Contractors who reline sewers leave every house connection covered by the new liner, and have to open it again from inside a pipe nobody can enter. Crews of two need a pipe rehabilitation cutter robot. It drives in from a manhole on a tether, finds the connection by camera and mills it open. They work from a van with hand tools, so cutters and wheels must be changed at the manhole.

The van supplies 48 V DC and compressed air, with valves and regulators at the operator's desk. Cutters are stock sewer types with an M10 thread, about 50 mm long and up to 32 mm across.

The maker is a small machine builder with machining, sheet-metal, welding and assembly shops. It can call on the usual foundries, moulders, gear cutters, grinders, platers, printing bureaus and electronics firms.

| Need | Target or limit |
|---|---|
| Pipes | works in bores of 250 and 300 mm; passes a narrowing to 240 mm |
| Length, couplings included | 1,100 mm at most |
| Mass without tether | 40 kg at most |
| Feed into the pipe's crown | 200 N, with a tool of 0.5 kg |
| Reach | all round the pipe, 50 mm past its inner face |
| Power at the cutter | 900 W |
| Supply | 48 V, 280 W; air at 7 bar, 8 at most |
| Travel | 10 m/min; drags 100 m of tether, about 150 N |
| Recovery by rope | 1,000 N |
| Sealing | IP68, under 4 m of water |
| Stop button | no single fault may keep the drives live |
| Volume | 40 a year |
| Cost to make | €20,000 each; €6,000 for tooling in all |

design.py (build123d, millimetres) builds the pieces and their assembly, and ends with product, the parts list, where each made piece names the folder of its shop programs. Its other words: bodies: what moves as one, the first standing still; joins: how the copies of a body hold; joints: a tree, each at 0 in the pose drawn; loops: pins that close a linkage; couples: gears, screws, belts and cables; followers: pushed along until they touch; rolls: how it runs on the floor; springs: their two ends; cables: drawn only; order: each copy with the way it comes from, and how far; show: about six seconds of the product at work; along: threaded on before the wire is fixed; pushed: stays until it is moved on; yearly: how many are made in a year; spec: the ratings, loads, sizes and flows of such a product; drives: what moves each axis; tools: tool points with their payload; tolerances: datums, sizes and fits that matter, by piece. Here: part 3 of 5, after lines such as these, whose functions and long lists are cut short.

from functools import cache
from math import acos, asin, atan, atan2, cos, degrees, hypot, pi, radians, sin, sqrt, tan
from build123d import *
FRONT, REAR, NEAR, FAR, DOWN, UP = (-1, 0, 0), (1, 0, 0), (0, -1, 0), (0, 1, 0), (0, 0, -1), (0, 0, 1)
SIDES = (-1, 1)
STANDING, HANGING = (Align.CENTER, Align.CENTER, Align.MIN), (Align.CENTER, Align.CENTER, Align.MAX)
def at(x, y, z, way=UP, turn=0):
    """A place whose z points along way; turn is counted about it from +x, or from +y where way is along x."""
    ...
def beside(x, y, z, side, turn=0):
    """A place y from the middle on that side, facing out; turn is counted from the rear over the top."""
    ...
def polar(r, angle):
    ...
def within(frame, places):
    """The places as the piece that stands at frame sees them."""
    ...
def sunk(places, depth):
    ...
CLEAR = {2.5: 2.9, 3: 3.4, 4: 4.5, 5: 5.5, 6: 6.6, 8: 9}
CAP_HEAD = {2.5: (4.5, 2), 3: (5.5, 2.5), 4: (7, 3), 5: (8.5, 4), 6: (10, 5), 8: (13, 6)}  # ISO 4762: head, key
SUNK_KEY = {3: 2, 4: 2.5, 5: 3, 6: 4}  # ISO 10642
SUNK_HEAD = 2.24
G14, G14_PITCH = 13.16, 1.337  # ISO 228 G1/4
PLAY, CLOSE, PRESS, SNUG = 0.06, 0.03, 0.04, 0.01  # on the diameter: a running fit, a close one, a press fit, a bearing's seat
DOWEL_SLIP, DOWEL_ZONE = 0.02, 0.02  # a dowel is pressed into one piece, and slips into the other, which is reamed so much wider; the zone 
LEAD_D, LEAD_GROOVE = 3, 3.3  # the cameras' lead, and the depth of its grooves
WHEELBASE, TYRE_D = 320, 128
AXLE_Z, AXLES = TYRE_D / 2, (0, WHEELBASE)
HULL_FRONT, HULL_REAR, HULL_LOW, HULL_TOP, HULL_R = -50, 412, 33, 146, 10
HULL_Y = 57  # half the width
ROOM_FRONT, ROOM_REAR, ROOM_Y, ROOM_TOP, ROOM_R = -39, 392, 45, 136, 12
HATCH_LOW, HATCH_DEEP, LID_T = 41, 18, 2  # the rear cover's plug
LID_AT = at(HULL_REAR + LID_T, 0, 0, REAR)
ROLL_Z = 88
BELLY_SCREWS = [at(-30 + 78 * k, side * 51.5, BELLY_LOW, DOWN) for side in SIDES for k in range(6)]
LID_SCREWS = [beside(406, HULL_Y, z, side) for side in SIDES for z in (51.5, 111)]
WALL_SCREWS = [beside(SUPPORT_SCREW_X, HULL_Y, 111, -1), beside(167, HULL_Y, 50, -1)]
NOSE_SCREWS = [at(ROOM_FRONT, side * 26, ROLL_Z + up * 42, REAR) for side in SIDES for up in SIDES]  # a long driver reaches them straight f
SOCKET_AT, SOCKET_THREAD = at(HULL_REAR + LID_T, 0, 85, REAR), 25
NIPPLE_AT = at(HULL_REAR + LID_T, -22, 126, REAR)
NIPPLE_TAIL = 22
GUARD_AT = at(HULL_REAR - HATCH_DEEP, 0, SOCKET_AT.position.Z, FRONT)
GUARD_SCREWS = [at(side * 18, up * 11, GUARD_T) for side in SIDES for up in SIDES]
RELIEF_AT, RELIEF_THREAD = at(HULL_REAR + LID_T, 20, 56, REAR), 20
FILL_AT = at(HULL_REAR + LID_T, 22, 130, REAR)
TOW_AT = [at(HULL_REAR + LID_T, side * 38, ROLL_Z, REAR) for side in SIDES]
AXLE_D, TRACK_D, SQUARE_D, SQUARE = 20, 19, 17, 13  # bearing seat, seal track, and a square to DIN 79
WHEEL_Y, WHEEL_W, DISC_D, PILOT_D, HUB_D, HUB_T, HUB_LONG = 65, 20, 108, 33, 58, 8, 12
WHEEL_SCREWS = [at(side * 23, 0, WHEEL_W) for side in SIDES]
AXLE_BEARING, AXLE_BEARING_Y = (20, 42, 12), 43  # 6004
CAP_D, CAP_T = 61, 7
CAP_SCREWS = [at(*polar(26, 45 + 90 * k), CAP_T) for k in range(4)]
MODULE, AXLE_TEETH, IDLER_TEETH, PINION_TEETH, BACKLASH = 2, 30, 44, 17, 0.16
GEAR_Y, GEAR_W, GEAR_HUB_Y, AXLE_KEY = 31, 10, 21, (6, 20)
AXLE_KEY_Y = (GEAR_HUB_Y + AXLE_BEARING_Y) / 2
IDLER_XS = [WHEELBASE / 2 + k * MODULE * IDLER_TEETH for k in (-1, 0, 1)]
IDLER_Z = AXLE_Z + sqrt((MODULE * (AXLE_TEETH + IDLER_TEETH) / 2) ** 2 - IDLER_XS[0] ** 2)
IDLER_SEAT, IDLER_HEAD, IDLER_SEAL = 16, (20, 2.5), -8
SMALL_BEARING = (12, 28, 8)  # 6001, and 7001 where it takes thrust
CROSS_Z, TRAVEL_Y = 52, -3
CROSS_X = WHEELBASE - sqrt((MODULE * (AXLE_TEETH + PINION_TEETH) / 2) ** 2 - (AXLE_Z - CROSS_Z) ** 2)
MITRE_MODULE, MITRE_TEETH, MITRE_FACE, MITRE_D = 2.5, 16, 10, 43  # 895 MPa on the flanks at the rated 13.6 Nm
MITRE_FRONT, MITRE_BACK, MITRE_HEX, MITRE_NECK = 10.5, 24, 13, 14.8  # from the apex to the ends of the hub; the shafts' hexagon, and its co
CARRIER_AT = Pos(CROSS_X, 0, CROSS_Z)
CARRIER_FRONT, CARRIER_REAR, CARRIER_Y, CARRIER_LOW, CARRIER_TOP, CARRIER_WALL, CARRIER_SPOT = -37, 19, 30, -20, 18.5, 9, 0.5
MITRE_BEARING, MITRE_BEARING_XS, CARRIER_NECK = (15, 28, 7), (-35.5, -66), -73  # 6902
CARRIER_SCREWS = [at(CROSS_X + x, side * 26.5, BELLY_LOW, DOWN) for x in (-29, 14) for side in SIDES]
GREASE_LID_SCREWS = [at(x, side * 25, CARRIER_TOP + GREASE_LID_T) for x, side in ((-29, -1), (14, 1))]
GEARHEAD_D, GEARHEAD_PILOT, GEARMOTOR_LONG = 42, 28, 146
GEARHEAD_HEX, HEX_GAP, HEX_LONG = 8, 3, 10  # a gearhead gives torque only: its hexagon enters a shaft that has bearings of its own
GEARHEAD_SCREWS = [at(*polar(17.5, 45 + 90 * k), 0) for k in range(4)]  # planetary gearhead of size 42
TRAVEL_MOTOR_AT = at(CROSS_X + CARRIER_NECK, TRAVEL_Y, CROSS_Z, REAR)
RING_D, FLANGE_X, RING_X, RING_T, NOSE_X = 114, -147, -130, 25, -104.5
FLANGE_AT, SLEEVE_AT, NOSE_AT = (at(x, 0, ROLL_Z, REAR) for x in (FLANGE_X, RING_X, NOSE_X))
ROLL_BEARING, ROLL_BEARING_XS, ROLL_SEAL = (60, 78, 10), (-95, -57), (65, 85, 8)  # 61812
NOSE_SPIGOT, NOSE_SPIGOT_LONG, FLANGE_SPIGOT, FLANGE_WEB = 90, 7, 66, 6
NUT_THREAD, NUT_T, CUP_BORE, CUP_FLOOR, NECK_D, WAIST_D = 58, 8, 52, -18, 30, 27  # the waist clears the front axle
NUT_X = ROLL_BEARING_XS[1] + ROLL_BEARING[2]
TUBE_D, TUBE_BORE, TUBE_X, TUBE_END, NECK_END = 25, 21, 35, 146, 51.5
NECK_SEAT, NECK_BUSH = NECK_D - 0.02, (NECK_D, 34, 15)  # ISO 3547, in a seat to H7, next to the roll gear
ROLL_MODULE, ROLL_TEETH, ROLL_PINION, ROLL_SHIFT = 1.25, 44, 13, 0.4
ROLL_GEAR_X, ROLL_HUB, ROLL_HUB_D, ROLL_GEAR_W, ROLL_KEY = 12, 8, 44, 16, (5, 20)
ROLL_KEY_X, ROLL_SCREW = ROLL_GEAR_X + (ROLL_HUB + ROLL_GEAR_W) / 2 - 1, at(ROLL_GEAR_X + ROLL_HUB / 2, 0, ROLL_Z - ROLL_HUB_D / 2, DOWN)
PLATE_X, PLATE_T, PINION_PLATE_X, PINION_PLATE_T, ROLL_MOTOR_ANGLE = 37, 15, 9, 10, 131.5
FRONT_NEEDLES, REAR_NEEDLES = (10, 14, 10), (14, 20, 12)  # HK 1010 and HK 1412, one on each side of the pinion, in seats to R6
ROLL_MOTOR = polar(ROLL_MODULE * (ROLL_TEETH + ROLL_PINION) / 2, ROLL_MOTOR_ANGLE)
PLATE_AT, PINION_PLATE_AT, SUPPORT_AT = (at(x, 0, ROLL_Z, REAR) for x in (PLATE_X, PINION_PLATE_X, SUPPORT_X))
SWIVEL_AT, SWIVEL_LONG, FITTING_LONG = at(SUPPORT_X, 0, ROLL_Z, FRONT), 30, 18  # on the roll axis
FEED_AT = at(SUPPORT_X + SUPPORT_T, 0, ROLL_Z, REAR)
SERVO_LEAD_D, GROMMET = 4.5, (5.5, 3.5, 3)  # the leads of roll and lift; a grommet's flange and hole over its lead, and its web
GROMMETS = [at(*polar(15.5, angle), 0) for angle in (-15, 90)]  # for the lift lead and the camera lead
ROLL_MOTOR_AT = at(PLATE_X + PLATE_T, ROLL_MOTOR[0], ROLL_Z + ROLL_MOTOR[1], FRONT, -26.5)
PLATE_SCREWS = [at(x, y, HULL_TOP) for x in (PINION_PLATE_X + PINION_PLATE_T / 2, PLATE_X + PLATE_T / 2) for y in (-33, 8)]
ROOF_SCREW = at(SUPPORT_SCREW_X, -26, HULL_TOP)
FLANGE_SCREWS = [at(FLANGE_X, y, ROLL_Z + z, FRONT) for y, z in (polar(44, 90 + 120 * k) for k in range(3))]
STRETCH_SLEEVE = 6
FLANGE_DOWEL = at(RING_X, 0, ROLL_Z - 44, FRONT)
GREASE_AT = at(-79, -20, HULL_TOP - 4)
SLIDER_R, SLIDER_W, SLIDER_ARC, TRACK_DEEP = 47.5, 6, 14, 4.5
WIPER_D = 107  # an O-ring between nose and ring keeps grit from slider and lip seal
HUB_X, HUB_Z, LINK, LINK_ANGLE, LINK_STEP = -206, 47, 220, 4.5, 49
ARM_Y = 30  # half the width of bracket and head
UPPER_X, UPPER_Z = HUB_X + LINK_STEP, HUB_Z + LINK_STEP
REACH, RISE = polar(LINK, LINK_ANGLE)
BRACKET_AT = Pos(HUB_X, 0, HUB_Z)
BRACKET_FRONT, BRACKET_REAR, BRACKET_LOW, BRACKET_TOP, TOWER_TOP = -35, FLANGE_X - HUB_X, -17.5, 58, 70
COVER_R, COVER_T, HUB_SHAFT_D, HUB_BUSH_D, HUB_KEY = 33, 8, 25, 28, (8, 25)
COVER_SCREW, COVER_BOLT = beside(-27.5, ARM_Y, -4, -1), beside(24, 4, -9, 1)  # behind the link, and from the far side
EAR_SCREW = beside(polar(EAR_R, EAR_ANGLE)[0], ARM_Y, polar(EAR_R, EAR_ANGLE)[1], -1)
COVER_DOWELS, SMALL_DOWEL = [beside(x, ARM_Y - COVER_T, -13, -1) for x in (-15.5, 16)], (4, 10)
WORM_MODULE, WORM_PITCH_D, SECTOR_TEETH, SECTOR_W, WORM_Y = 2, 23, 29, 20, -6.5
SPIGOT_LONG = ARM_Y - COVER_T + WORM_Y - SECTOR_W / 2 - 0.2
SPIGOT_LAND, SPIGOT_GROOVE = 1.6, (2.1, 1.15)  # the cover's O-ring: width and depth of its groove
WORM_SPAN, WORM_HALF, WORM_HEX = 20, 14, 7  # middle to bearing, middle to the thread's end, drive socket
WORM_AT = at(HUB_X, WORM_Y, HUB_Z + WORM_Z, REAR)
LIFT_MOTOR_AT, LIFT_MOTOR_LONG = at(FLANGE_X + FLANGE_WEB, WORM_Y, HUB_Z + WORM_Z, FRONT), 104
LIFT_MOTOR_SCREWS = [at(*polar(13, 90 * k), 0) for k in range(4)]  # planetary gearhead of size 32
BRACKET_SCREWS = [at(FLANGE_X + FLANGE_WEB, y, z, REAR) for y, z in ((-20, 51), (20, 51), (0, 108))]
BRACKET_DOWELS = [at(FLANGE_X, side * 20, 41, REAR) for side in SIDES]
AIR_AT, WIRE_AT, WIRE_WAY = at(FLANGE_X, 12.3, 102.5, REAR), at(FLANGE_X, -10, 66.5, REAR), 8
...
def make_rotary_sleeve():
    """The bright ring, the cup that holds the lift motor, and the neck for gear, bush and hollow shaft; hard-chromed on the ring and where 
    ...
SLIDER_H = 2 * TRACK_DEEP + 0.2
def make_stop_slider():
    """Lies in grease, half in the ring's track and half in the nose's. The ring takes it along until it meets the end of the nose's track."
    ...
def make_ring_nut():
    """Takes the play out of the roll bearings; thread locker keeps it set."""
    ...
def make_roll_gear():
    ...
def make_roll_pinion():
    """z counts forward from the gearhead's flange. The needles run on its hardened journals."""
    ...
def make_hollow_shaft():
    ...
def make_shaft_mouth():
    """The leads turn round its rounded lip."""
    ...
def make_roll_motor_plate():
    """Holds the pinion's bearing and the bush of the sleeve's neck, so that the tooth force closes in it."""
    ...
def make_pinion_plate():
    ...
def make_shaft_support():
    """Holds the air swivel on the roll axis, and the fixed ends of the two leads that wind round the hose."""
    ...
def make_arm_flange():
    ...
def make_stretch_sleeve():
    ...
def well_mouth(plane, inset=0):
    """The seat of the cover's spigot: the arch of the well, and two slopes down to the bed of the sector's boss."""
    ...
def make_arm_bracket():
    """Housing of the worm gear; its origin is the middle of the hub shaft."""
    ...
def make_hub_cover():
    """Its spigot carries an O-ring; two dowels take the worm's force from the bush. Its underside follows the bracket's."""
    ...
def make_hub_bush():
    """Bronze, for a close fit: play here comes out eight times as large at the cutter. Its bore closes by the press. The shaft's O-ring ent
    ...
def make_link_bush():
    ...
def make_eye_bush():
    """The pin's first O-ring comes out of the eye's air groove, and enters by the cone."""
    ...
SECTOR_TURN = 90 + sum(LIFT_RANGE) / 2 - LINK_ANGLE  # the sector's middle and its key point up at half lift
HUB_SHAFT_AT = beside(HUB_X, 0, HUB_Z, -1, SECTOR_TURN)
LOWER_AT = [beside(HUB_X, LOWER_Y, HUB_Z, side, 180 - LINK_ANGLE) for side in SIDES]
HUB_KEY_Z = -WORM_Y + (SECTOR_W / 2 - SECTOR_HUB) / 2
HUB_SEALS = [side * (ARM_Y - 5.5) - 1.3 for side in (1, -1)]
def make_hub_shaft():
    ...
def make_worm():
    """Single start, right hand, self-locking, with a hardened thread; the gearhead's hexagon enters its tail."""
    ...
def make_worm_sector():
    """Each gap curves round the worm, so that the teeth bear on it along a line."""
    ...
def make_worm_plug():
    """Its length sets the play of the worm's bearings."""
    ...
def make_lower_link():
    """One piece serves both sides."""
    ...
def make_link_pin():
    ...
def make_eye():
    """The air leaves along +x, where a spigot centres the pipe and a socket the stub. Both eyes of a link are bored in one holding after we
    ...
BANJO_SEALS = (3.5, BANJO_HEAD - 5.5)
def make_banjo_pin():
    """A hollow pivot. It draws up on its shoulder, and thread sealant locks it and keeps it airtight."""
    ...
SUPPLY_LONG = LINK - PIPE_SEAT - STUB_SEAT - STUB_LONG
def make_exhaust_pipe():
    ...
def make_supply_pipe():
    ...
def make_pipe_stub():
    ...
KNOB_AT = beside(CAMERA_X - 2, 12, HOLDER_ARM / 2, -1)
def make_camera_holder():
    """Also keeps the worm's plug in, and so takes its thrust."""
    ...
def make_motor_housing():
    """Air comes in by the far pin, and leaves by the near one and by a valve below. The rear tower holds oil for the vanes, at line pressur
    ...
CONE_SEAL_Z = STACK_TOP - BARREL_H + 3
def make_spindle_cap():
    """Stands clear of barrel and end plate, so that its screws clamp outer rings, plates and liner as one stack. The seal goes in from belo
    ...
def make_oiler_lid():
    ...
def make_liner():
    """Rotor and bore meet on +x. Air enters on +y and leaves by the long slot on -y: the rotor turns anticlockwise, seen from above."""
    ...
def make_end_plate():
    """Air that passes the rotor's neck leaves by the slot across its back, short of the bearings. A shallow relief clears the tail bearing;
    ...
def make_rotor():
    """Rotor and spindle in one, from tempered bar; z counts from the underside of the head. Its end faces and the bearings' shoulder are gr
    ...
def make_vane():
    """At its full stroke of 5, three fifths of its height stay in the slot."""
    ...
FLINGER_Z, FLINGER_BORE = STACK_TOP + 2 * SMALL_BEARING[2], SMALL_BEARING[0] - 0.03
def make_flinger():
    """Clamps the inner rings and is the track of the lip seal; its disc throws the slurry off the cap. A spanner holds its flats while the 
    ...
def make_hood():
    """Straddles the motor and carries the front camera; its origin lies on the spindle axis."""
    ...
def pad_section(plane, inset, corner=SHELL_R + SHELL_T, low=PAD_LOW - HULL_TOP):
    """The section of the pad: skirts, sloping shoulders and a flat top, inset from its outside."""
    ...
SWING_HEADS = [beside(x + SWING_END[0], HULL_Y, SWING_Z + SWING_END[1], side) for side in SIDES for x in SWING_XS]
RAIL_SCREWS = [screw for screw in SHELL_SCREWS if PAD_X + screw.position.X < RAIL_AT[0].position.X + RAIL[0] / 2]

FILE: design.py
def make_pad_base():
    low, (pin_x, pin_z) = PAD_LOW - HULL_TOP, (RAM_HEAD[0] - PAD_X, RAM_HEAD[1] - HULL_TOP)
    shell, beds = SHELL_BED, [RAIL_AT[0].position.X - PAD_X + end for end in both(RAIL[0] / 2 + RAIL_PLAY)]
    with BuildPart() as base:
        extrude(pad_section(Plane.YZ.offset(shell[0]), SHELL_T + SHELL_PLAY, SHELL_R + SHELL_T + 2), shell[1] - shell[0], dir=REAR)
        slab(shell, both(SHELL_SEAT), (low, PAD_H), mode=Mode.INTERSECT)
        extrude(pad_section(Plane.YZ.offset(shell[0]), 0), PAD_HALF + shell[0], dir=FRONT)
        extrude(pad_section(Plane.YZ.offset(shell[1]), 0), PAD_HALF - shell[1], dir=REAR)
        end = [(SKIRT_HALF, low), (SKIRT_HALF + 8, 8, -6), (PAD_HALF, 8), (PAD_HALF, 12)]
        across([*end, (shell[1], PAD_H + 0.5), (shell[0], PAD_H + 0.5), *[(-x, *rest) for x, *rest in reversed(end)]], *both(PAD_Y + 1), Mode.INTERSECT)
        plan = [(SKIRT_HALF, PAD_Y + 1), (PAD_HALF + 1, PAD_FLAT - 6)]  # the ends narrow to pass offset joints
        for way in SIDES:
            for side in SIDES:
                extrude(outline(Plane.XY.offset(low), [(way * x, side * y) for x, y in (*plan, (PAD_HALF + 1, PAD_Y + 1))]), PAD_H - low, dir=UP, mode=Mode.SUBTRACT)
        slab(both(PAD_HALF), both(HULL_Y - 1), (low, 0), mode=Mode.SUBTRACT)
        slab(shell, both(PAD_Y), (low, 0), mode=Mode.SUBTRACT)
        for front, height in ((-137, 13), (-120, PAD_H)):  # room for lug, cylinder and springs
            slab((front, pin_x - 30), both(HULL_Y - RAIL[1]), (0, height), 8, Mode.SUBTRACT)
            slab((front, beds[1]), both(HULL_Y - RAIL_R), (0, min(height, RAIL[2])), RAIL_R, Mode.SUBTRACT)  # it opens square into the beds of the rails
        for y, half in ((-SPRING_Y, 6.5), (0, RAM_EYE / 2 + 0.5), (SPRING_Y, 6.5)):
            slab((pin_x - 45, pin_x + 14), (y - half, y + half), (0, PAD_H), 5.5, Mode.SUBTRACT)
        slab((pin_x, PAD_HALF), both(3.5), (0, 7), mode=Mode.SUBTRACT)  # hose way
        drilled([beside(pin_x, PAD_Y, pin_z, -1)], RAM_PIN + 0.05, 2 * PAD_Y)
        for head in within(PAD_AT, SWING_HEADS):  # room for a link
            x, y, z = head.position
            across([(x - 8, -1), (x + 100, -1), (x + 80, 9.8, -8), (x + 26, 9.8, -3), (x + 20, z + 7.5, -4), (x - 8, z + 7.5, -6)], *sorted((y, y / HULL_Y * PAD_Y)), Mode.SUBTRACT)
        for rail in RAIL_AT:
            slab(beds, [rail.position.Y + side for side in both(RAIL[1] / 2 + RAIL_PLAY)], (low, RAIL[2]), RAIL_R, Mode.SUBTRACT)
        drilled(RAIL_SCREWS, CLEAR[4], PAD_Y - HULL_Y)
        tapped(sunk([screw for screw in SHELL_SCREWS if screw not in RAIL_SCREWS], SHELL_T), 4, 18.5)
        tapped(sunk(TOP_SCREWS, SHELL_T), 3, 10)
    return base.part


def make_pad_rail():
    """Takes the links' force into the pad, so that no pivot bears on acetal. One piece serves both sides."""
    length, width, height = RAIL
    heads = within(RAIL_AT[0], SWING_HEADS[:2])
    with BuildPart() as rail:
        slab(both(length / 2), both(width / 2), (0, height), RAIL_R)
        bored(heads, PIVOT_D, HEAD_SEAT, 0.3)
        tapped(heads, 4, width, through=True)
        for side in RAIL_AT:
            tapped([beside(screw.position.X, width / 2, screw.position.Z, -1) for screw in within(side, [PAD_AT * screw for screw in RAIL_SCREWS[:2]])], 4, width, through=True)
    return rail.part


def shell_window():
    """Corners of the cover's window for lug, cylinder and rod; the crown hides it."""
    front, rear = (RAM_FOOT[0] - PAD_X + end for end in RAM_BARREL)
    half = [(CROWN_X - CROWN_HALF + 6, 19), (front - 4, 19), (front - 4, RAM_D / 2 + 0.5), (rear + 8, RAM_D / 2 + 0.5), (rear + 8, 10), (CROWN_X + CROWN_HALF - 5, 10)]
    return [(x, y, -SHELL_R) for x, y in (*half, *[(x, -y) for x, y in reversed(half)])]


def make_pad_cover():
    with BuildPart() as cover:
        extrude(pad_section(Plane.YZ.offset(SHELL_FRONT), 0), SHELL_LONG, dir=REAR)
        extrude(pad_section(Plane.YZ.offset(SHELL_FRONT), SHELL_T), SHELL_LONG, dir=REAR, mode=Mode.SUBTRACT)
        chamfer((cover.faces().filter_by(Axis.X) + cover.faces().group_by(Axis.Z)[0]).edges(), SHELL_BREAK)
        extrude(outline(Plane.XY, shell_window()), PAD_H, dir=UP, mode=Mode.SUBTRACT)
        countersunk(SHELL_SCREWS, 4, SHELL_T)
        countersunk(TOP_SCREWS, 3, SHELL_T)
        countersunk(CROWN_SCREWS, 4, SHELL_T)
    return cover.part


CROWN_AT = Pos(CROWN_X, 0, PAD_H)


def make_pad_crown():
    """The wearing shoe that slides on the pipe."""
    with BuildPart() as crown:
        across([(-CROWN_HALF, 0), (CROWN_HALF, 0), (CROWN_HALF, 1.5), (CROWN_HALF - CROWN_RAMP, CROWN_H, -10), (CROWN_RAMP - CROWN_HALF, CROWN_H, -10), (-CROWN_HALF, 1.5)], *both(CROWN_Y + 1))
        extrude(outline(Plane.YZ, [(-CROWN_Y, 0), (CROWN_Y, 0), (CROWN_Y, CROWN_H, -16), (-CROWN_Y, CROWN_H, -16)]), CROWN_HALF, both=True, mode=Mode.INTERSECT)
        slab((8 - CROWN_HALF, 0), both(19), (0, 4), 6, Mode.SUBTRACT)  # room for the cylinder
        slab((CROWN_RAMP - CROWN_HALF - 1, CROWN_HALF - 70), both(RAM_D / 2), (0, 18.5), 5.5, Mode.SUBTRACT)
        tapped(within(CROWN_AT, sunk(CROWN_SCREWS, SHELL_T)), 4, 10.5)
    return crown.part


def make_pad_link():
    """Cranked, so that its upper end lies flat inside the pad; it tapers from the knee, where it bends most, to the upper eye. One piece serves both sides."""
    knee, end = Vector(SWING_KNEE), Vector(SWING_END)
    bend = knee.get_angle(end - knee)
    foot, mitre, neck = (Vector(polar(width / 2, SWING_ANGLE + 90 + turn)) for width, turn in ((SWING_W, 0), (SWING_W / cos(radians(bend / 2)), bend / 2), (SWING_NECK, bend)))
    with BuildPart() as link:
        with BuildSketch() as plan:
            Polygon(-foot, knee - mitre, end - neck, end + neck, knee + mitre, foot, align=None)
            fillet(plan.vertices().sort_by_distance(knee)[:2], SWING_KNEE_R)
            with Locations((0, 0), SWING_END):
                Circle(SWING_W / 2)
                Circle(PIVOT_D / 2, mode=Mode.SUBTRACT)
        extrude(amount=SWING_T / 2, both=True)
    return link.part


PIVOT_HEAD = SWING_Y + SWING_T + 0.1 - HULL_Y


def link_pivot(seat):
    d = PIVOT_D - PLAY
    with BuildPart() as bush:
        turned((0, -seat), (d, -seat, 0.3), (d, PIVOT_HEAD), (12, PIVOT_HEAD), (12, PIVOT_HEAD + 1.6, 0.4), (0, PIVOT_HEAD + 1.6))
        countersunk([at(0, 0, PIVOT_HEAD + 1.6)], 4, PIVOT_HEAD + 1.6 + seat)
    return bush.part


def make_foot_bush():
    return link_pivot(FOOT_SEAT)


def make_pivot_bush():
    return link_pivot(HEAD_SEAT)


def make_cylinder_lug():
    height = RAM_FOOT[1] - HULL_TOP
    with BuildPart() as lug:
        slab((-24, 11), both(27), (0, LUG_FOOT), 4)
        across([(-9, 1), (9, 1), (9, height + 9, -8.5), (-9, height + 9, -8.5)], *both(15.5))
        slab(both(10), both(RAM_EYE / 2 + 0.2), (LUG_FOOT, height + 9), mode=Mode.SUBTRACT)
        drilled([beside(0, 16, height, -1)], RAM_PIN, 32)
        drilled(within(LUG_AT, LUG_SCREWS), CLEAR[4], LUG_FOOT)
        drilled(within(LUG_AT, sunk(LUG_DOWELS, -LUG_FOOT)), SMALL_DOWEL[0] + DOWEL_SLIP, LUG_FOOT)
    return lug.part

def spring_pin(d, half):
    """The hooks of the return springs lie in its grooves."""
    with BuildPart() as pin:
        turned((0, -half), (d, -half, 0.5), *groove(d, 6.5, -SPRING_Y - 1, 2), *groove(d, 6.5, SPRING_Y - 1, 2), (d, half, 0.5), (0, half))
    return pin.part


def make_foot_pin():
    return spring_pin(RAM_PIN + 0.03, SPRING_Y + 5)


def make_pad_pin():
    """The sides of the cover shut it in."""
    return spring_pin(RAM_PIN, SHELL_SEAT - 0.7)


SPRING_LONG = RAM_LONG - RAM_PIN


def make_return_spring():
    with BuildPart() as spring:
        Cylinder(SPRING_D / 2, SPRING_LONG, align=STANDING)
        Cylinder(SPRING_D / 2 - SPRING_WIRE, SPRING_LONG, align=STANDING, mode=Mode.SUBTRACT)
    return spring.part


def make_end_block():
    """Its ramp, on +x, leads over offset joints up to the pad; the rear one also clamps the hose."""
    length, width, height = END_BLOCK
    toe = length / 2 + BLOCK_RAMP
    with BuildPart() as block:
        slab((-length / 2, toe), both(width / 2), (0, height), 3)
        across([(toe - 8, height), (toe, 1), (toe, height)], *both(width / 2), Mode.SUBTRACT)
        slab(both(toe), both(HOSE_D / 2), (height - HOSE_GRIP, height), mode=Mode.SUBTRACT)
        drilled([at(x, y, height) for x, y in BLOCK_HOLES], CLEAR[4], height)
    return block.part


def make_end_strip():
    with BuildPart() as strip:
        slab(both(END_BLOCK[0] / 2 - 3), both(END_BLOCK[1] / 2 - 2), (0, STRIP_T), 2)
        drilled([at(x, y, STRIP_T) for x, y in BLOCK_HOLES], CLEAR[4], STRIP_T)
    return strip.part


# ---------------------------------------------------------------- bought parts
@cache
def cap_screw(d, length):
    head, key = CAP_HEAD[d]
    with BuildPart() as screw:
        turned((0, -length), (d, -length, 0.1 * d), (d, 0), (head, 0), (head, d, 0.1 * d), (0, d))
        hexagon(key, d, -0.55 * d, Mode.SUBTRACT)
    return screw.part


@cache
def sunk_screw(d, length):
    with BuildPart() as screw:
        turned((0, -length), (d, -length, 0.1 * d), (d, -(SUNK_HEAD - 1) * d / 2), (SUNK_HEAD * d, 0), (0, 0))
        hexagon(SUNK_KEY[d], 0, -0.44 * d, Mode.SUBTRACT)
    return screw.part


@cache
def set_screw(d, length):
    with BuildPart() as screw:
        turned((0, -length), (d, -length, 0.11 * d), (d, 0), (0, 0))
        hexagon(d / 2, 0, -d / 2, Mode.SUBTRACT)
    return screw.part


@cache
def dowel(d, length):
    with BuildPart() as pin:
        turned((0, 0), (d, 0, 0.1 * d), (d, length, 0.1 * d), (0, length))
    return pin.part


def make_tow_stud():
    with BuildPart() as stud:
        turned((0, -34), (6, -34, 0.6), (6, 0), (0, 0))
    return stud.part


@cache
def ring(bore, d, width):
    with BuildPart() as part:
        turned((bore, 0), (d, 0), (d, width), (bore, width))
    return part.part


def inner_ring(bearing):
    bore, d, width = bearing
    return ring(bore, bore + 0.32 * (d - bore), width)


@cache
def outer_ring(bearing):
    bore, d, width = bearing
    with BuildPart() as part:
        turned((bore + 0.32 * (d - bore) + 0.4, 0), (d, 0, 0.3), (d, width, 0.3), (bore + 0.32 * (d - bore) + 0.4, width))
    return part.part


def needle_cup(bore, d, width):
    with BuildPart() as cup:
        turned((bore + CLOSE, 0), (d, 0, 0.6), (d, width, 0.6), (bore + CLOSE, width))
    return cup.part


@cache
def lip_seal(bore, d, width):
    with BuildPart() as seal:
        turned((d, 0), (d, width), (bore + 1, width), (bore - 0.4, width / 3), (bore + 1.5, 0.5), (bore + 3, 0.5), (bore + 3, width - 1.5), (d - 3, width - 1.5), (d - 3, 0))
    return seal.part


@cache
def o_ring(bore, cord):
    with BuildPart() as seal:
        Torus((bore + cord) / 2, cord / 2)
    return seal.part


def cord_along(face, cord):
    """An O-ring as it lies in a groove that runs round the face."""
    path = face.wire()
    with BuildPart() as seal:
        with BuildSketch(Plane(path @ 0, z_dir=path % 0)):
            Circle(cord / 2)
        sweep(path=path)
    return seal.part


def cord_ring(length, width, corner, cord):
    with BuildSketch() as path:
        RectangleRounded(length, width, corner)
    return cord_along(path.sketch, cord)


def grommet(lead):
    flange, hole, web = lead + GROMMET[0], lead + GROMMET[1], GROMMET[2]
    with BuildPart() as part:
        turned((lead, -1.5), (flange, -1.5, -1), *groove(flange, hole, 0, web), (flange, web + 1.5, -1), (lead, web + 1.5))
    return part.part


@cache
def e_clip(d, outside, thick):
    with BuildPart() as clip:
        turned((d, 0), (outside, 0), (outside, thick), (d, thick))
        slab((0, outside), both(0.44 * d), (0, thick), mode=Mode.SUBTRACT)
    return clip.part


@cache
def parallel_key(d, key):
    """As it lies in a shaft of that diameter, with its middle at z = 0."""
    with BuildPart() as part:
        with BuildSketch(Plane.YZ.offset(key_floor(d, key))):
            SlotOverall(key[1], key[0], rotation=90)
        extrude(amount=key_height(key))
    return part.part


def hex_nut(d, flats, height):
    with BuildPart() as nut:
        hexagon(flats, 0, height)
        turned((d, 0), (flats, 0), (1.2 * flats, 0.8), (1.2 * flats, height - 0.8), (flats, height), (d, height), mode=Mode.INTERSECT)
    return nut.part


def gearmotor(head, head_long, motor, length, pilot, shaft, screws, thread):
    """The case of a planetary gearmotor, behind its flange at z = 0; the encoder is the last step."""
    with BuildPart() as case:
        turned((shaft + 0.1, -8), (shaft + 0.1, 2), (pilot, 2, 0.3), (pilot, 0), (head, 0, 0.5), (head, -head_long, 0.5), (motor, -head_long), (motor, 10 - length),
               (motor - 4, 10 - length), (motor - 4, -length, 1), (0, -length), (0, -8))
        drilled(screws, thread, 8)
    return case.part


def gearhead_shaft(d, flats, start):
    with BuildPart() as shaft:
        turned((0, -7.9), (d, -7.9), (d, start), (0, start))
        hexagon(flats - 0.05, start, HEX_LONG)
    return shaft.part


def make_mitre_gear():
    """Straight bevel gear, 45 degrees; the apex of its cones is the origin."""
    pitch = MITRE_MODULE * MITRE_TEETH / 2
    cone, virtual = pitch * sqrt(2), MITRE_TEETH * sqrt(2)
    points = [(tan(pi / 4 + atan((r - cone) / cone)), degrees(a) * sqrt(2)) for r, a in flank(MITRE_MODULE, virtual, backlash=0.3)]
    points = [points[k] for k in (0, 3, 5, 6, 8)]
    tooth = [(r, -a) for r, a in points] + points[::-1]
    toe, heel, rim = (cone - MITRE_FACE) * sqrt(2), 2 * pitch, MITRE_D / 2
    with BuildPart() as gear:
        for z in (MITRE_FRONT, MITRE_BACK):
            with BuildSketch(Plane.XY.offset(z)):
                Polygon(*[polar(z * r, a + 360 * k / MITRE_TEETH) for k in range(MITRE_TEETH) for r, a in tooth], align=None)
        loft(ruled=True)
        turned((0, toe - 11), (22, toe - 11), (2 * (toe - 11), 11), (MITRE_D, 11), (MITRE_D, heel - rim), (2 * (heel - MITRE_BACK + 1), MITRE_BACK - 1), (0, MITRE_BACK - 1), mode=Mode.INTERSECT)
        turned((0, MITRE_FRONT), (20, MITRE_FRONT, 0.5), (20, MITRE_BACK - 1), (17, MITRE_BACK - 1), (17, MITRE_BACK), (0, MITRE_BACK))
        hexagon(MITRE_HEX, 0, MITRE_BACK, Mode.SUBTRACT)
    return gear.part


def fitting(thread, long, flats, height, bore, *top):
    """A screw-in fitting: thread below z = 0, a hexagon, and a round end through the corners top."""
    with BuildPart() as part:
        turned((bore, -long), (thread, -long, 0.5), (thread, 0), (flats, 0), (flats, height), *top, (bore, top[-1][1]))
        hexagon(flats + 0.02, 0, height)
        drilled([at(0, 0, height)], bore, height)
    return part.part


def round_fitting(*outside):
    """A G1/4 push-in fitting for the air hose, driven by a key inside; the corners of its outside rise from z = 0."""
    top = outside[-1][1]
    with BuildPart() as part:
        turned((8, -7), (G14, -7, 0.5), (G14, 0), *outside, (8, top))
        hexagon(8.02, -7, 7, Mode.SUBTRACT)
        drilled([at(0, 0, top)], 10, 12)
    return part.part


def make_air_nipple():
    """It is fixed to the hose first and led through the cover as that is closed; its collar holds it against the nut."""
    wall = LID_T + HATCH_DEEP
    with BuildPart() as nipple:
        turned((7.2, -wall - NIPPLE_TAIL), (12.5, -wall - NIPPLE_TAIL), (12.5, -wall - 3), (17.5, -wall - 3), (17.5, -wall), (G14, -wall), (G14, 6), (12, 6.6), (12, 14), (9, 15), (9, 18),
               (12, 19), (12, 21), (10, 22), (10, 26, 0.5), (7.2, 26))
        drilled([at(0, 0, -wall - NIPPLE_TAIL, DOWN)], 10, 15)
    return nipple.part


def make_port_plug():
    """Shuts the drilled end of an air way, and seals in its thread."""
    key, deep = PORT_PLUG_KEY
    with BuildPart() as plug:
        turned((0, -PORT_PLUG_LONG), (PORT_THREAD, -PORT_PLUG_LONG, 0.6), (PORT_THREAD, 0, 0.6), (0, 0))
        hexagon(key, 0, -deep, Mode.SUBTRACT)
    return plug.part


def make_bleed_valve():
    with BuildPart() as valve:
        turned((2.5, -4), (5, -4, 0.4), (5, 0), (7, 0), (7, 6, 0.8), (0, 6), (0, 2), (2.5, 2))
        hexagon(8, 2, 2)
    return valve.part


def make_relief_valve():
    with BuildPart() as valve:
        turned((12, -18), (RELIEF_THREAD, -18, 0.8), (RELIEF_THREAD, 0), (23, 0), (23, 4), (19, 4), (19, 3), (0, 3), (0, 1), (12, 1))
        with BuildSketch():
            RegularPolygon(12.5, 6)
            Circle(10, mode=Mode.SUBTRACT)
        extrude(amount=4)
    return valve.part


def make_lead_coupling():
    with BuildPart() as coupling:
        turned((0, 0), (4, 0), (6.5, 5), (6.5, 13.5), (5.5, 13.5), (5.5, 14.5), (6.5, 14.5), (6.5, COUPLING_LONG - 5), (4, COUPLING_LONG), (0, COUPLING_LONG))
    return coupling.part


def make_tether_socket():
    with BuildPart() as socket:
        turned((0, -24), (20, -24), (20, -14), (SOCKET_THREAD, -14, 0.8), (SOCKET_THREAD, 0), (43, 0), (43, 4, 1), (34, 4), (34, 7, 0.5), (26, 7), (26, 1), (20, 1), (20, -4), (0, -4))
        with Locations((0, 0, -4)), PolarLocations(7.5, 12):
            Cylinder(0.8, 8, align=STANDING)
        slab((11, 14), both(1.5), (0, 6))  # keys the plug
    return socket.part


def make_clevis():
    with BuildPart() as clevis:
        extrude(outline(Plane.YZ, [(-6, 9), (6, 9), (6, 31, -5.5), (-6, 31, -5.5)]), 6, both=True)
        Cylinder(5, 9, align=STANDING)
        slab(both(3), both(6), (12, 31), mode=Mode.SUBTRACT)
        with Locations(at(-6, 0, 24, REAR)):  # its pin
            Cylinder(3, 14, align=STANDING)
            Cylinder(4.5, 1.5, align=HANGING)
        drilled([at(0, 0, 12)], 6, 12)
    return clevis.part


def make_standoff():
    with BuildPart() as standoff:
        hexagon(5.5, 0, STANDOFF)
        Cylinder(1.5, 6, align=HANGING)
        drilled([at(0, 0, STANDOFF)], 3, 5)
    return standoff.part


def make_camera_socket():
    with BuildPart() as socket:
        turned((0, -6), (8, -6, 0.5), (8, 0), (11, 0), (11, 1.5), (5.5, 1.5), (5.5, -4), (0, -4))
    return socket.part


def make_camera_plug():
    with BuildPart() as plug:
        turned((0, -3.5), (5.52, -3.5, 0.4), (5.52, 1.5), (13, 1.5), (13, 13, -3), (0, 13))
        with Locations(at(0, 0, PLUG_TIP[2], REAR)):
            Cone(5, 4, PLUG_TIP[0], align=STANDING)
    return plug.part


CAMERA_BACK = Pos(9, 0, 25) * Rot(0, -68, 0)


def make_work_camera():
    """On a stem that the holder's screw clamps; it looks forward and up at the cutter."""
    with BuildPart() as camera:
        turned((0, -HOLDER_ARM + 1), (7.96, -HOLDER_ARM + 1, 0.4), (7.96, 0), (CAMERA_D, 0), (CAMERA_D, 24), (0, 24))
        with Locations(CAMERA_BACK):
            Cylinder(9, 22, align=STANDING)
            with Locations((0, 0, 22)):
                Cylinder(7, 1, align=HANGING, mode=Mode.SUBTRACT)
    return camera.part


def make_tool_camera():
    """Rides on the head and looks up at the cutter, past the rim of the spindle cap; the origin lies under its foot."""
    lens, target = (place.position for place in within(TOOL_CAMERA_AT, [Pos(TOOL_LENS), Pos(0, 0, TOOL_Z + (CUTTER_SHANK + CUTTER_LONG) / 2)]))
    face = Location(Plane(lens, z_dir=target - lens))
    with BuildPart() as camera:
        slab(both(10), (-12, 4), (0, 7), 2)
        with Locations(face):
            Cylinder(7, 20, align=HANGING)
        drilled([face], 11, 1)
        drilled(TOOL_CAMERA_SCREWS, CLEAR[3], 7)
    return camera.part


BLADE = ((0.55, -90), (0.68, -62), (0.88, -35), (0.975, -10), (1, 0))  # share of the radius, and angle: from the gullet over the back to the edge


def make_cutter():
    """Four carbide-tipped blades with radial faces and 13 degrees of clearance; their end edges have 8, and two run to the middle."""
    with BuildPart() as cutter:
        for d, z in ((CUTTER_D, CUTTER_SHANK), (CUTTER_TIP, CUTTER_LONG)):
            with BuildSketch(Plane.XY.offset(z)):
                Polygon(*[polar(share * d / 2, turn + 360 * k / FLUTES) for k in range(FLUTES) for share, turn in BLADE], align=None)
        loft(ruled=True)
        turned((0, 0), (15, 0), (15, CUTTER_NECK), (20, CUTTER_NECK, 0.8), (20, CUTTER_SHANK), (0, CUTTER_SHANK))
        for k in range(FLUTES):
            with Locations(Rot(0, 0, 360 * k / FLUTES) * Pos(0, 0, CUTTER_LONG) * Rot(8, 0, 0)):
                Box(CUTTER_D, CUTTER_D, 6, align=(Align.MIN, Align.MAX, Align.MIN), mode=Mode.SUBTRACT)
        for side in SIDES:  # a gash ahead of each long end edge
            slab(sorted((0, side * CUTTER_D)), sorted((0, side * 4)), (CUTTER_LONG - 6, CUTTER_LONG), mode=Mode.SUBTRACT)
        tapped([at(0, 0, 0, DOWN)], TOOL_THREAD, 16.5)
    return cutter.part


def make_front_camera():
    with BuildPart() as camera:
        Box(14, 14, 4, align=STANDING)
        turned((0, 4), (11, 4), (11, 11, 0.8), (0, 11))
    return camera.part


def make_dome():
    with BuildPart() as dome:
        with BuildSketch(Plane.XZ):
            with BuildLine():
                seat = DOME_SEAT / 2 - 0.05
                TangentArc((0, DOME_H), (DOME_D / 2, 0), tangent=(1, 0))
                Polyline((DOME_D / 2, 0), (seat, 0), (seat, -2), (seat - 1.5, -2), (seat - 1.5, 2))
                TangentArc((0, DOME_H - 2), (seat - 1.5, 2), tangent=(1, 0))
                Line((0, DOME_H - 2), (0, DOME_H))
            make_face()
        revolve(axis=Axis.Z)
    return dome.part


def make_cylinder_barrel():
    """From its pin along z; the port lies on +x."""
    start, end = RAM_BARREL
    with BuildPart() as barrel:
        turned((0, start), (RAM_D, start, 4), (RAM_D, end, 4), (RAM_ROD + 0.1, end), (RAM_ROD + 0.1, end - 6), (RAM_BORE, end - 6), (RAM_BORE, start + 14), (0, start + 14))
        with Locations(Rot(0, 90, 0)):
            Cylinder(8.5, RAM_EYE)
        slab(both(RAM_EYE / 2), both(8.5), (0, start + 1))
        drilled([at(RAM_EYE / 2, 0, 0, REAR)], RAM_PIN + 0.1, RAM_EYE)
        with Locations(at(RAM_D / 2 - 2, -11, start + 9, REAR)):
            Box(8, 9, 14)
    return barrel.part


def make_cylinder_rod():
    start = RAM_BARREL[0] + 14
    with BuildPart() as rod:
        turned((0, start), (RAM_BORE - 0.1, start), (RAM_BORE - 0.1, start + 15.8), (RAM_ROD, start + 15.8), (RAM_ROD, RAM_LONG - 12), (11, RAM_LONG - 8), (11, RAM_LONG - 4), (0, RAM_LONG - 4))
        with Locations(Pos(0, 0, RAM_LONG) * Rot(0, 90, 0)):
            Cylinder(8, RAM_EYE)
        drilled([at(RAM_EYE / 2, 0, RAM_LONG, REAR)], RAM_PIN + 0.1, RAM_EYE)
    return rod.part


# ---------------------------------------------------------------- where things stand
REAR_TURN = 45
TRAIN = [((WHEELBASE, AXLE_Z), AXLE_TEETH), *[((x, IDLER_Z), IDLER_TEETH) for x in reversed(IDLER_XS)], ((0, AXLE_Z), AXLE_TEETH)]
TURNS = [REAR_TURN]
for (centre, teeth), (next_centre, next_teeth) in zip(TRAIN, TRAIN[1:]):
    TURNS.append(meshed(TURNS[-1], teeth, centre, next_teeth, next_centre))
AXLE_TURNS = {0: TURNS[-1] + round((278 - TURNS[-1]) * AXLE_TEETH / 360) * 360 / AXLE_TEETH, WHEELBASE: REAR_TURN}
CROSS_TURN = meshed(REAR_TURN, AXLE_TEETH, (WHEELBASE, AXLE_Z), PINION_TEETH, (CROSS_X, CROSS_Z))
MITRE_TURN = CROSS_TURN + 180 / MITRE_TEETH
WORM_TURN = 270 - SECTOR_TEETH * (90 - SECTOR_TURN)
PINION_AT = at(*ROLL_MOTOR_AT.position, FRONT, -meshed(0, ROLL_TEETH, (0, 0), ROLL_PINION, ROLL_MOTOR))
MITRE_AT = at(CROSS_X, TRAVEL_Y, CROSS_Z, REAR, -MITRE_TURN)


def on_axles(y):
    """Near front, near rear, far front, far rear."""
    return [beside(x, y, AXLE_Z, side, AXLE_TURNS[x]) for side in SIDES for x in AXLES]


def on_cross(y):
    return at(CROSS_X, y, CROSS_Z, FAR, -CROSS_TURN)


def on_roll(x, way=REAR):
    return at(x, 0, ROLL_Z, way)


def on_spindle(z, way=UP):
    return HEAD_AT * at(0, 0, z, way)


def on_worm(x):
    return WORM_AT * Pos(0, 0, x) * Rot(0, 0, WORM_TURN)


def on_upper(side, along):
    """On the middle line of an upper link, along from its rear pivot, with z toward the front."""
    return at(UPPER_X, side * EYE_Y, UPPER_Z) * Rot(0, LINK_ANGLE - 90, 0) * Pos(0, 0, along)


EYES = [beside(UPPER_X - k * REACH, EYE_Y, UPPER_Z + k * RISE, side, 180 * (1 - k) - LINK_ANGLE) for side in SIDES for k in (0, 1)]
BANJOS = sunk(EYES, EYE_Y - ARM_Y)
LINK_ENDS = [link * Pos(LINK, 0, 0) for link in LOWER_AT]
EXHAUST_VALVES = [EXHAUST_AT, HEAD_AT * VENT_AT]
WHEELS = on_axles(WHEEL_Y)
HOSE_WAY = (sin(radians(20)), 0, -cos(radians(20)))
HOSE_END = Location(Plane((485, 0, 92), z_dir=HOSE_WAY))
FLIP = Rot(180, 0, 0)

if __name__ == "__main__":
    axle, axle_gear, idler, idler_pin, seal_cap = make_axle(), make_axle_gear(), make_idler(), make_idler_pin(), make_seal_cap()
    wheel_hub, wheel_disc, tyre, hub_washer, mitre_gear = make_wheel_hub(), make_wheel_disc(), make_tyre(), make_hub_washer(), make_mitre_gear()
    lower_link, hub_bush, link_bush, link_pin, eye, eye_bush, banjo_pin = make_lower_link(), make_hub_bush(), make_link_bush(), make_link_pin(), make_eye(), make_eye_bush(), make_banjo_pin()
    stretch_sleeve, end_plate, vane, pad_link, pivot_bush = make_stretch_sleeve(), make_end_plate(), make_vane(), make_pad_link(), make_pivot_bush()
    pad_rail, foot_bush, hose_fitting = make_pad_rail(), make_foot_bush(), round_fitting((15.5, 0), (15.5, FITTING_LONG, 0.5))
    return_spring, end_block, end_strip, standoff, clevis = make_return_spring(), make_end_block(), make_end_strip(), make_standoff(), make_clevis()
    tow_stud, tow_nut, motor_shaft, port_plug = make_tow_stud(), hex_nut(6, 10, 5.2), gearhead_shaft(12, GEARHEAD_HEX, HEX_GAP - 0.5), make_port_plug()
    assembly = Compound(children=[
        make_hull(),  # Hull-1
        make_belly_plate(),  # Belly plate-1
        Pos((ROOM_FRONT + ROOM_REAR) / 2, 0, HULL_LOW + 0.75) * cord_ring(ROOM_REAR - ROOM_FRONT + 2.4, 2 * ROOM_Y + 2.4, ROOM_R + 1.2, 2),  # Belly seal-1
        *[place * cap_screw(4, 12) for place in sunk(BELLY_SCREWS, 4.5)],  # Belly screw
        LID_AT * make_rear_cover(),  # Rear cover-1
        LID_AT * Pos(0, (HATCH_LOW + ROOM_TOP) / 2, 3.5 - LID_T - HATCH_DEEP) * cord_ring(2 * ROOM_Y - 1.5, ROOM_TOP - HATCH_LOW - 1.5, ROOM_R - 0.75, 2),  # Cover seal-1
        *[place * sunk_screw(4, 20) for place in LID_SCREWS],  # Cover screw
        *[place * sunk_screw(4, 20) for place in (ROOF_SCREW, *WALL_SCREWS)],  # Wall screw
        SOCKET_AT * make_tether_socket(),  # Tether socket-1
        NIPPLE_AT * make_air_nipple(),  # Air nipple-1
        NIPPLE_AT * hex_nut(G14, 17, 5),  # Nipple nut-1
        GUARD_AT * make_near_guard(),  # Near guard-1
        GUARD_AT * make_far_guard(),  # Far guard-1
        *[GUARD_AT * place * cap_screw(3, 8) for place in GUARD_SCREWS],  # Guard screw
        RELIEF_AT * make_relief_valve(),  # Relief valve-1
        FILL_AT * fitting(6, 8, 9, 5, 2, (6, 5), (6, 9), (8, 9), (8, 18, 1)),  # Fill valve-1
        *[place * Pos(0, 0, 23) * tow_stud for place in TOW_AT],  # Tow stud
        *[place * Pos(0, 0, z) * tow_nut for place in TOW_AT for z in (0, 7.8)],  # Tow nut
        *[place * Pos(0, 0, 13) * clevis for place in TOW_AT],  # Clevis
        *[place * axle for place in on_axles(0)[:2]],  # Axle
        *[place * parallel_key(AXLE_D, AXLE_KEY) for place in on_axles(AXLE_KEY_Y)[1:]],  # Axle key
        *[place * axle_gear for place in on_axles(GEAR_Y)[1:]],  # Axle gear
        on_axles(GEAR_HUB_Y)[0] * make_axle_spacer(),  # Axle spacer-1
        *[beside(x, GEAR_HUB_Y - 1.5, AXLE_Z, side, turn) * e_clip(15, 29, 1.5) for side in SIDES for x, turn in zip(AXLES, (90, 180))],  # Axle clip
        *[place * inner_ring(AXLE_BEARING) for place in on_axles(AXLE_BEARING_Y)],  # Axle bearing inner ring
        *[place * outer_ring(AXLE_BEARING) for place in on_axles(AXLE_BEARING_Y)],  # Axle bearing outer ring
        *[place * seal_cap for place in AXLE_ENDS],  # Seal cap
        *[place * o_ring(AXLE_BEARING[1], 1.5) for place in sunk(AXLE_ENDS, 0.55)],  # Cap seal
        *[place * lip_seal(TRACK_D, 35, CAP_T) for place in AXLE_ENDS],  # Axle seal
        *[end * place * sunk_screw(3, 12) for end in AXLE_ENDS for place in CAP_SCREWS],  # Seal cap screw
        *[place * wheel_hub for place in WHEELS],  # Wheel hub
        *[place * hub_washer for place in sunk(WHEELS, -HUB_LONG)],  # Hub washer
        *[place * sunk_screw(6, 16) for place in sunk(WHEELS, -HUB_LONG - 4.5)],  # Hub screw
        *[place * wheel_disc for place in WHEELS],  # Wheel disc
        *[place * tyre for place in WHEELS],  # Tyre
        *[wheel * place * cap_screw(6, 12) for wheel in WHEELS for place in sunk(WHEEL_SCREWS, 6.5)],  # Wheel screw
        *[place * idler_pin for place in IDLER_PINS],  # Idler pin
        *[place * Pos(0, 0, IDLER_SEAL + 1) * o_ring(13.3, 1.5) for place in IDLER_PINS],  # Idler seal
        *[beside(x, GEAR_Y, IDLER_Z, 1, turn) * idler for x, turn in zip(IDLER_XS, TURNS[3:0:-1])],  # Idler
        *[place * inner_ring(SMALL_BEARING) for place in sunk(IDLER_PINS, HULL_Y - GEAR_Y)],  # Idler bearing inner ring
        *[place * outer_ring(SMALL_BEARING) for place in sunk(IDLER_PINS, HULL_Y - GEAR_Y)],  # Idler bearing outer ring
        *[beside(x, GEAR_Y - 1.2, IDLER_Z, 1, 90) * e_clip(10, 20, 1.2) for x in IDLER_XS],  # Idler clip
        CARRIER_AT * make_drive_carrier(),  # Drive carrier-1
        *[place * sunk_screw(4, 14) for place in CARRIER_SCREWS],  # Carrier screw
        TRAVEL_MOTOR_AT * gearmotor(GEARHEAD_D, 70, 40, GEARMOTOR_LONG, GEARHEAD_PILOT - PLAY, 12, GEARHEAD_SCREWS, 4),  # Travel motor-1
        MITRE_AT * Pos(0, 0, CARRIER_NECK) * motor_shaft,  # Travel motor shaft-1
        *[TRAVEL_MOTOR_AT * place * cap_screw(4, 50) for place in sunk(GEARHEAD_SCREWS, CARRIER_NECK - CARRIER_FRONT - CARRIER_WALL + CARRIER_SPOT)],  # Travel motor screw
        MITRE_AT * make_mitre_shaft(),  # Mitre shaft-1
        *[MITRE_AT * Pos(0, 0, x) * inner_ring(MITRE_BEARING) for x in MITRE_BEARING_XS],  # Mitre bearing inner ring
        *[MITRE_AT * Pos(0, 0, x) * outer_ring(MITRE_BEARING) for x in MITRE_BEARING_XS],  # Mitre bearing outer ring
        at(CROSS_X, TRAVEL_Y, CROSS_Z, FRONT, MITRE_TURN) * mitre_gear,  # Mitre gear-1
        on_cross(TRAVEL_Y) * mitre_gear,  # Mitre gear-2
        on_cross(0) * make_cross_shaft(),  # Cross shaft-1
        on_cross(CROSS_BEARINGS[0][1]) * inner_ring(MITRE_BEARING),  # Pinion bearing inner ring-1
        on_cross(CROSS_BEARINGS[0][1]) * outer_ring(MITRE_BEARING),  # Pinion bearing outer ring-1
        on_cross(CROSS_BEARINGS[1][1]) * inner_ring(SMALL_BEARING),  # Cross bearing inner ring-1
        on_cross(CROSS_BEARINGS[1][1]) * outer_ring(SMALL_BEARING),  # Cross bearing outer ring-1
        CARRIER_AT * make_grease_lid(),  # Grease lid-1
        *[CARRIER_AT * place * cap_screw(3, 12) for place in GREASE_LID_SCREWS],  # Grease lid screw
        TRAY_AT * make_board_tray(),  # Board tray-1
        CONTROLLER_AT * make_controller_board(),  # Controller board-1
        *[CONTROLLER_AT * Pos(x, y, BOARD_T) * cap_screw(3, 8) for x, y in CONTROLLER_HOLES],  # Controller screw
        *[POWER_AT * Pos(x, y, -STANDOFF) * standoff for x, y in POWER_HOLES],  # Standoff
        POWER_AT * make_power_board(),  # Power board-1
        *[POWER_AT * Pos(x, y, BOARD_T) * cap_screw(3, 6) for x, y in POWER_HOLES],  # Power board screw
        NOSE_AT * make_nose(),  # Nose-1
        on_roll(HULL_FRONT + 3.5) * o_ring(NOSE_SPIGOT - 3.5, 2),  # Nose seal-1
        *[place * cap_screw(5, 20) for place in NOSE_SCREWS],  # Nose screw
        GREASE_AT * set_screw(4, 5),  # Grease plug-1
        on_roll(NOSE_X + ROLL_SEAL[2], FRONT) * lip_seal(*ROLL_SEAL),  # Roll seal-1
        *[on_roll(x) * inner_ring(ROLL_BEARING) for x in ROLL_BEARING_XS],  # Roll bearing inner ring
        *[on_roll(x) * outer_ring(ROLL_BEARING) for x in ROLL_BEARING_XS],  # Roll bearing outer ring
        on_roll(NOSE_X + 0.38) * o_ring(WIPER_D - 2, 2),  # Roll wiper-1
        on_roll(NOSE_X + TRACK_DEEP - 0.15 - SLIDER_H) * make_stop_slider(),  # Stop slider-1
        SLEEVE_AT * make_rotary_sleeve(),  # Rotary sleeve-1

        on_roll(NUT_X) * make_ring_nut(),  # Ring nut-1
        *[on_roll(ROLL_KEY_X) * Rot(0, 0, turn) * parallel_key(NECK_D, ROLL_KEY) for turn in (0, 180)],  # Roll key
        on_roll(ROLL_GEAR_X) * make_roll_gear(),  # Roll gear-1
        ROLL_SCREW * Pos(0, 0, 6 - (ROLL_HUB_D - NECK_D) / 2) * set_screw(4, 6),  # Roll gear screw-1
        on_roll(TUBE_X) * make_hollow_shaft(),  # Hollow shaft-1
        on_roll(TUBE_END) * make_shaft_mouth(),  # Shaft mouth-1
        PLATE_AT * make_roll_motor_plate(),  # Roll motor plate-1
        PLATE_AT * needle_cup(*NECK_BUSH),  # Neck bush-1
        ROLL_MOTOR_AT * gearmotor(GEARHEAD_D, 84, 35, GEARMOTOR_LONG, GEARHEAD_PILOT - PLAY, 12, GEARHEAD_SCREWS, 4),  # Roll motor-1
        PINION_AT * motor_shaft,  # Roll motor shaft-1
        PINION_AT * make_roll_pinion(),  # Roll pinion-1
        PINION_PLATE_AT * make_pinion_plate(),  # Pinion plate-1
        at(PINION_PLATE_X, ROLL_MOTOR[0], ROLL_Z + ROLL_MOTOR[1], REAR) * needle_cup(*FRONT_NEEDLES),  # Front needle bearing-1
        at(PLATE_X, ROLL_MOTOR[0], ROLL_Z + ROLL_MOTOR[1], REAR) * needle_cup(*REAR_NEEDLES),  # Rear needle bearing-1
        *[place * sunk_screw(5, 20) for place in PLATE_SCREWS],  # Plate screw
        *[ROLL_MOTOR_AT * place * sunk_screw(4, 20) for place in sunk(GEARHEAD_SCREWS, -PLATE_T)],  # Roll motor screw
        SUPPORT_AT * make_shaft_support(),  # Shaft support-1
        SWIVEL_AT * round_fitting((18, 0), (18, 13, 0.5), (15, 13), (15, 14), (17, 14), (17, SWIVEL_LONG, 0.5)),  # Hose swivel-1
        SUPPORT_AT * GROMMETS[0] * grommet(SERVO_LEAD_D),  # Lift lead grommet-1
        SUPPORT_AT * GROMMETS[1] * grommet(LEAD_D),  # Camera lead grommet-1
        FLANGE_AT * make_arm_flange(),  # Arm flange-1
        on_roll(RING_X + 0.75) * o_ring(FLANGE_SPIGOT, 2),  # Flange seal-1
        *[place * dowel(5, 10) for place in sunk([FLANGE_DOWEL, *BRACKET_DOWELS], 5)],  # Flange dowel
        *[place * stretch_sleeve for place in FLANGE_SCREWS],  # Stretch sleeve
        *[place * cap_screw(8, 35) for place in sunk(FLANGE_SCREWS, -STRETCH_SLEEVE)],  # Flange screw
        LIFT_MOTOR_AT * gearmotor(32, 43, 26, LIFT_MOTOR_LONG, 16 - PLAY, 8, LIFT_MOTOR_SCREWS, 3),  # Lift motor-1
        on_worm(BRACKET_REAR + FLANGE_WEB) * FLIP * gearhead_shaft(8, WORM_HEX, FLANGE_WEB),  # Lift motor shaft-1
        *[LIFT_MOTOR_AT * place * sunk_screw(3, 12) for place in sunk(LIFT_MOTOR_SCREWS, -FLANGE_WEB)],  # Lift motor screw
        BRACKET_AT * make_arm_bracket(),  # Arm bracket-1
        *[place * cap_screw(6, 16) for place in BRACKET_SCREWS],  # Bracket screw
        on_roll(FLANGE_X + 0.75) * Pos(0, FACE_SEAL_Z - ROLL_Z) * cord_ring(*FACE_SEAL, 2),  # Bracket seal-1
        *[place * hose_fitting for place in (AIR_AT, FEED_AT)],  # Hose fitting
        COUPLING_AT * make_lead_coupling(),  # Lead coupling-1
        *[place * fitting(G14, 7, 15, 4, 8, (13, 4), (13, 8, 1)) for place in EXHAUST_VALVES],  # Exhaust valve
        PLUG_AT * make_camera_socket(),  # Camera socket-1
        PLUG_AT * make_camera_plug(),  # Camera plug-1
        on_worm(0) * make_worm(),  # Worm-1
        *[on_worm(x) * inner_ring(SMALL_BEARING) for x in (-WORM_SPAN - SMALL_BEARING[2], WORM_SPAN)],  # Worm bearing inner ring
        *[on_worm(x) * outer_ring(SMALL_BEARING) for x in (-WORM_SPAN - SMALL_BEARING[2], WORM_SPAN)],  # Worm bearing outer ring
        on_worm(BRACKET_FRONT) * make_worm_plug(),  # Worm plug-1
        on_worm(BRACKET_FRONT + 3.5) * o_ring(25.35, 1.5),  # Plug seal-1
        HUB_SHAFT_AT * Pos(0, 0, -WORM_Y) * make_worm_sector(),  # Worm sector-1
        HUB_SHAFT_AT * make_hub_shaft(),  # Hub shaft-1
        HUB_SHAFT_AT * Pos(0, 0, HUB_KEY_Z) * parallel_key(HUB_SHAFT_D, HUB_KEY),  # Hub key-1
        *[HUB_SHAFT_AT * Pos(0, 0, z + 1.3) * o_ring(21.4, 2) for z in HUB_SEALS],  # Hub seal
        beside(HUB_X, ARM_Y, HUB_Z, -1) * make_hub_cover(),  # Hub cover-1
        beside(HUB_X, ARM_Y - COVER_T - SPIGOT_LONG + SPIGOT_LAND + SPIGOT_GROOVE[0] / 2, HUB_Z, -1) * cord_along(well_mouth(Plane.XY, SPIGOT_GROOVE[1] / 2), 1.5),  # Hub cover seal-1
        *[BRACKET_AT * place * dowel(*SMALL_DOWEL) for place in sunk(COVER_DOWELS, SMALL_DOWEL[1] / 2)],  # Hub cover dowel
        BRACKET_AT * COVER_SCREW * sunk_screw(3, 16),  # Hub cover screw-1
        BRACKET_AT * EAR_SCREW * sunk_screw(3, 8),  # Ear screw-1
        BRACKET_AT * COVER_BOLT * cap_screw(4, 30),  # Hub cover bolt-1
        *[beside(HUB_X, ARM_Y, HUB_Z, side) * hub_bush for side in SIDES],  # Hub bush
        *[place * lower_link for place in LOWER_AT],  # Lower link
        *[link * place * dowel(*HUB_DOWEL) for link in LOWER_AT for place in sunk(HUB_DOWELS, HUB_DOWEL[1] / 2)],  # Link dowel
        *[link * place * cap_screw(3, 12) for link in LOWER_AT for place in sunk(HUB_BOLTS, 3.5)],  # Link screw
        *[place * cap_screw(6, 12) for place in sunk(LOWER_AT, 6.5 - LOWER_T)],  # Link bolt
        *[place * FLIP * link_bush for place in LINK_ENDS],  # Link bush
        *[place * link_pin for place in sunk(LINK_ENDS, LOWER_Y - ARM_Y)],  # Link pin
        *[place * eye for place in EYES],  # Eye
        *[place * end * Pos(0, 0, EYE_W / 2) * eye_bush for place in EYES for end in (Pos(), FLIP)],  # Eye bush
        *[place * banjo_pin for place in BANJOS],  # Banjo pin
        *[place * Pos(0, 0, z + 1) * o_ring(13.3, 1.5) for place in BANJOS for z in BANJO_SEALS],  # Banjo seal
        on_upper(-1, PIPE_SEAT) * make_exhaust_pipe(),  # Exhaust pipe-1
        on_upper(1, PIPE_SEAT) * make_supply_pipe(),  # Supply pipe-1
        on_upper(1, PIPE_SEAT + SUPPLY_LONG) * make_pipe_stub(),  # Pipe stub-1
        HOLDER_AT * make_camera_holder(),  # Camera holder-1
        *[place * cap_screw(4, 12) for place in sunk(HOLDER_SCREWS, 4.5)],  # Holder screw
        HOLDER_AT * Pos(CAMERA_X, 0, HOLDER_ARM) * make_work_camera(),  # Work camera-1
        HOLDER_AT * KNOB_AT * Pos(0, 0, 1.5) * fitting(4, 10, 11, 3, 0.5, (11, 3.01), (11, 4, 0.5)),  # Camera screw-1
        HEAD_AT * make_motor_housing(),  # Motor housing-1
        on_spindle(MOTOR_FLOOR, DOWN) * inner_ring(TAIL_BEARING),  # Tail bearing inner ring-1
        on_spindle(MOTOR_FLOOR, DOWN) * outer_ring(TAIL_BEARING),  # Tail bearing outer ring-1
        *[place * end_plate for place in (on_spindle(LINER_Z, DOWN), on_spindle(LINER_Z + LINER_LONG))],  # End plate
        on_spindle(LINER_Z) * make_liner(),  # Liner-1
        HEAD_AT * LOCK_AT * cap_screw(6, 55),  # Liner screw-1
        HEAD_AT * make_rotor(),  # Rotor-1
        *[on_spindle(LINER_Z + 0.1) * Rot(0, 0, 360 * k / VANES) * Location(Plane((VANE_ROOT, -VANE_T / 2, 0), x_dir=UP, z_dir=FAR)) * vane for k in range(VANES)],  # Vane
        *[on_spindle(STACK_TOP + k * SMALL_BEARING[2]) * inner_ring(SMALL_BEARING) for k in range(2)],  # Spindle bearing inner ring
        *[on_spindle(STACK_TOP + k * SMALL_BEARING[2]) * outer_ring(SMALL_BEARING) for k in range(2)],  # Spindle bearing outer ring
        on_spindle(BARREL_H) * make_spindle_cap(),  # Spindle cap-1
        on_spindle(BARREL_H + CONE_SEAL_Z + 1) * o_ring(45.35, 1.5),  # Spindle cap seal-1
        *[HEAD_AT * place * cap_screw(3, 16) for place in CONE_SCREWS],  # Spindle cap screw
        on_spindle(BARREL_H + CONE_H - SEAL_LIP - SPINDLE_SEAL[2]) * lip_seal(*SPINDLE_SEAL),  # Spindle seal-1
        HEAD_AT * BLEED_AT * make_bleed_valve(),  # Bleed valve-1
        on_spindle(FLINGER_Z) * make_flinger(),  # Flinger-1
        on_spindle(TOOL_Z) * make_cutter(),  # Cutter-1
        HEAD_AT * OILER_AT * make_oiler_lid(),  # Oiler lid-1
        HEAD_AT * OILER_AT * Pos(0, 0, -1.5) * o_ring(21.4, 2),  # Oiler seal-1
        HEAD_AT * WICK_AT * Pos(0, 0, -WICK_SEAT) * dowel(WICK_D, 20),  # Wick-1
        *[HEAD_AT * place * port_plug for place in sunk(PORT_PLUGS, PORT_PLUG_IN - PORT_PLUG_LONG)],  # Port plug
        HEAD_AT * HOOD_AT * make_hood(),  # Hood-1
        *[HEAD_AT * HOOD_AT * place * cap_screw(3, 8) for place in HOOD_SCREWS],  # Hood screw
        HEAD_AT * HOOD_AT * LAMP_AT * make_lamp_board(),  # Lamp board-1
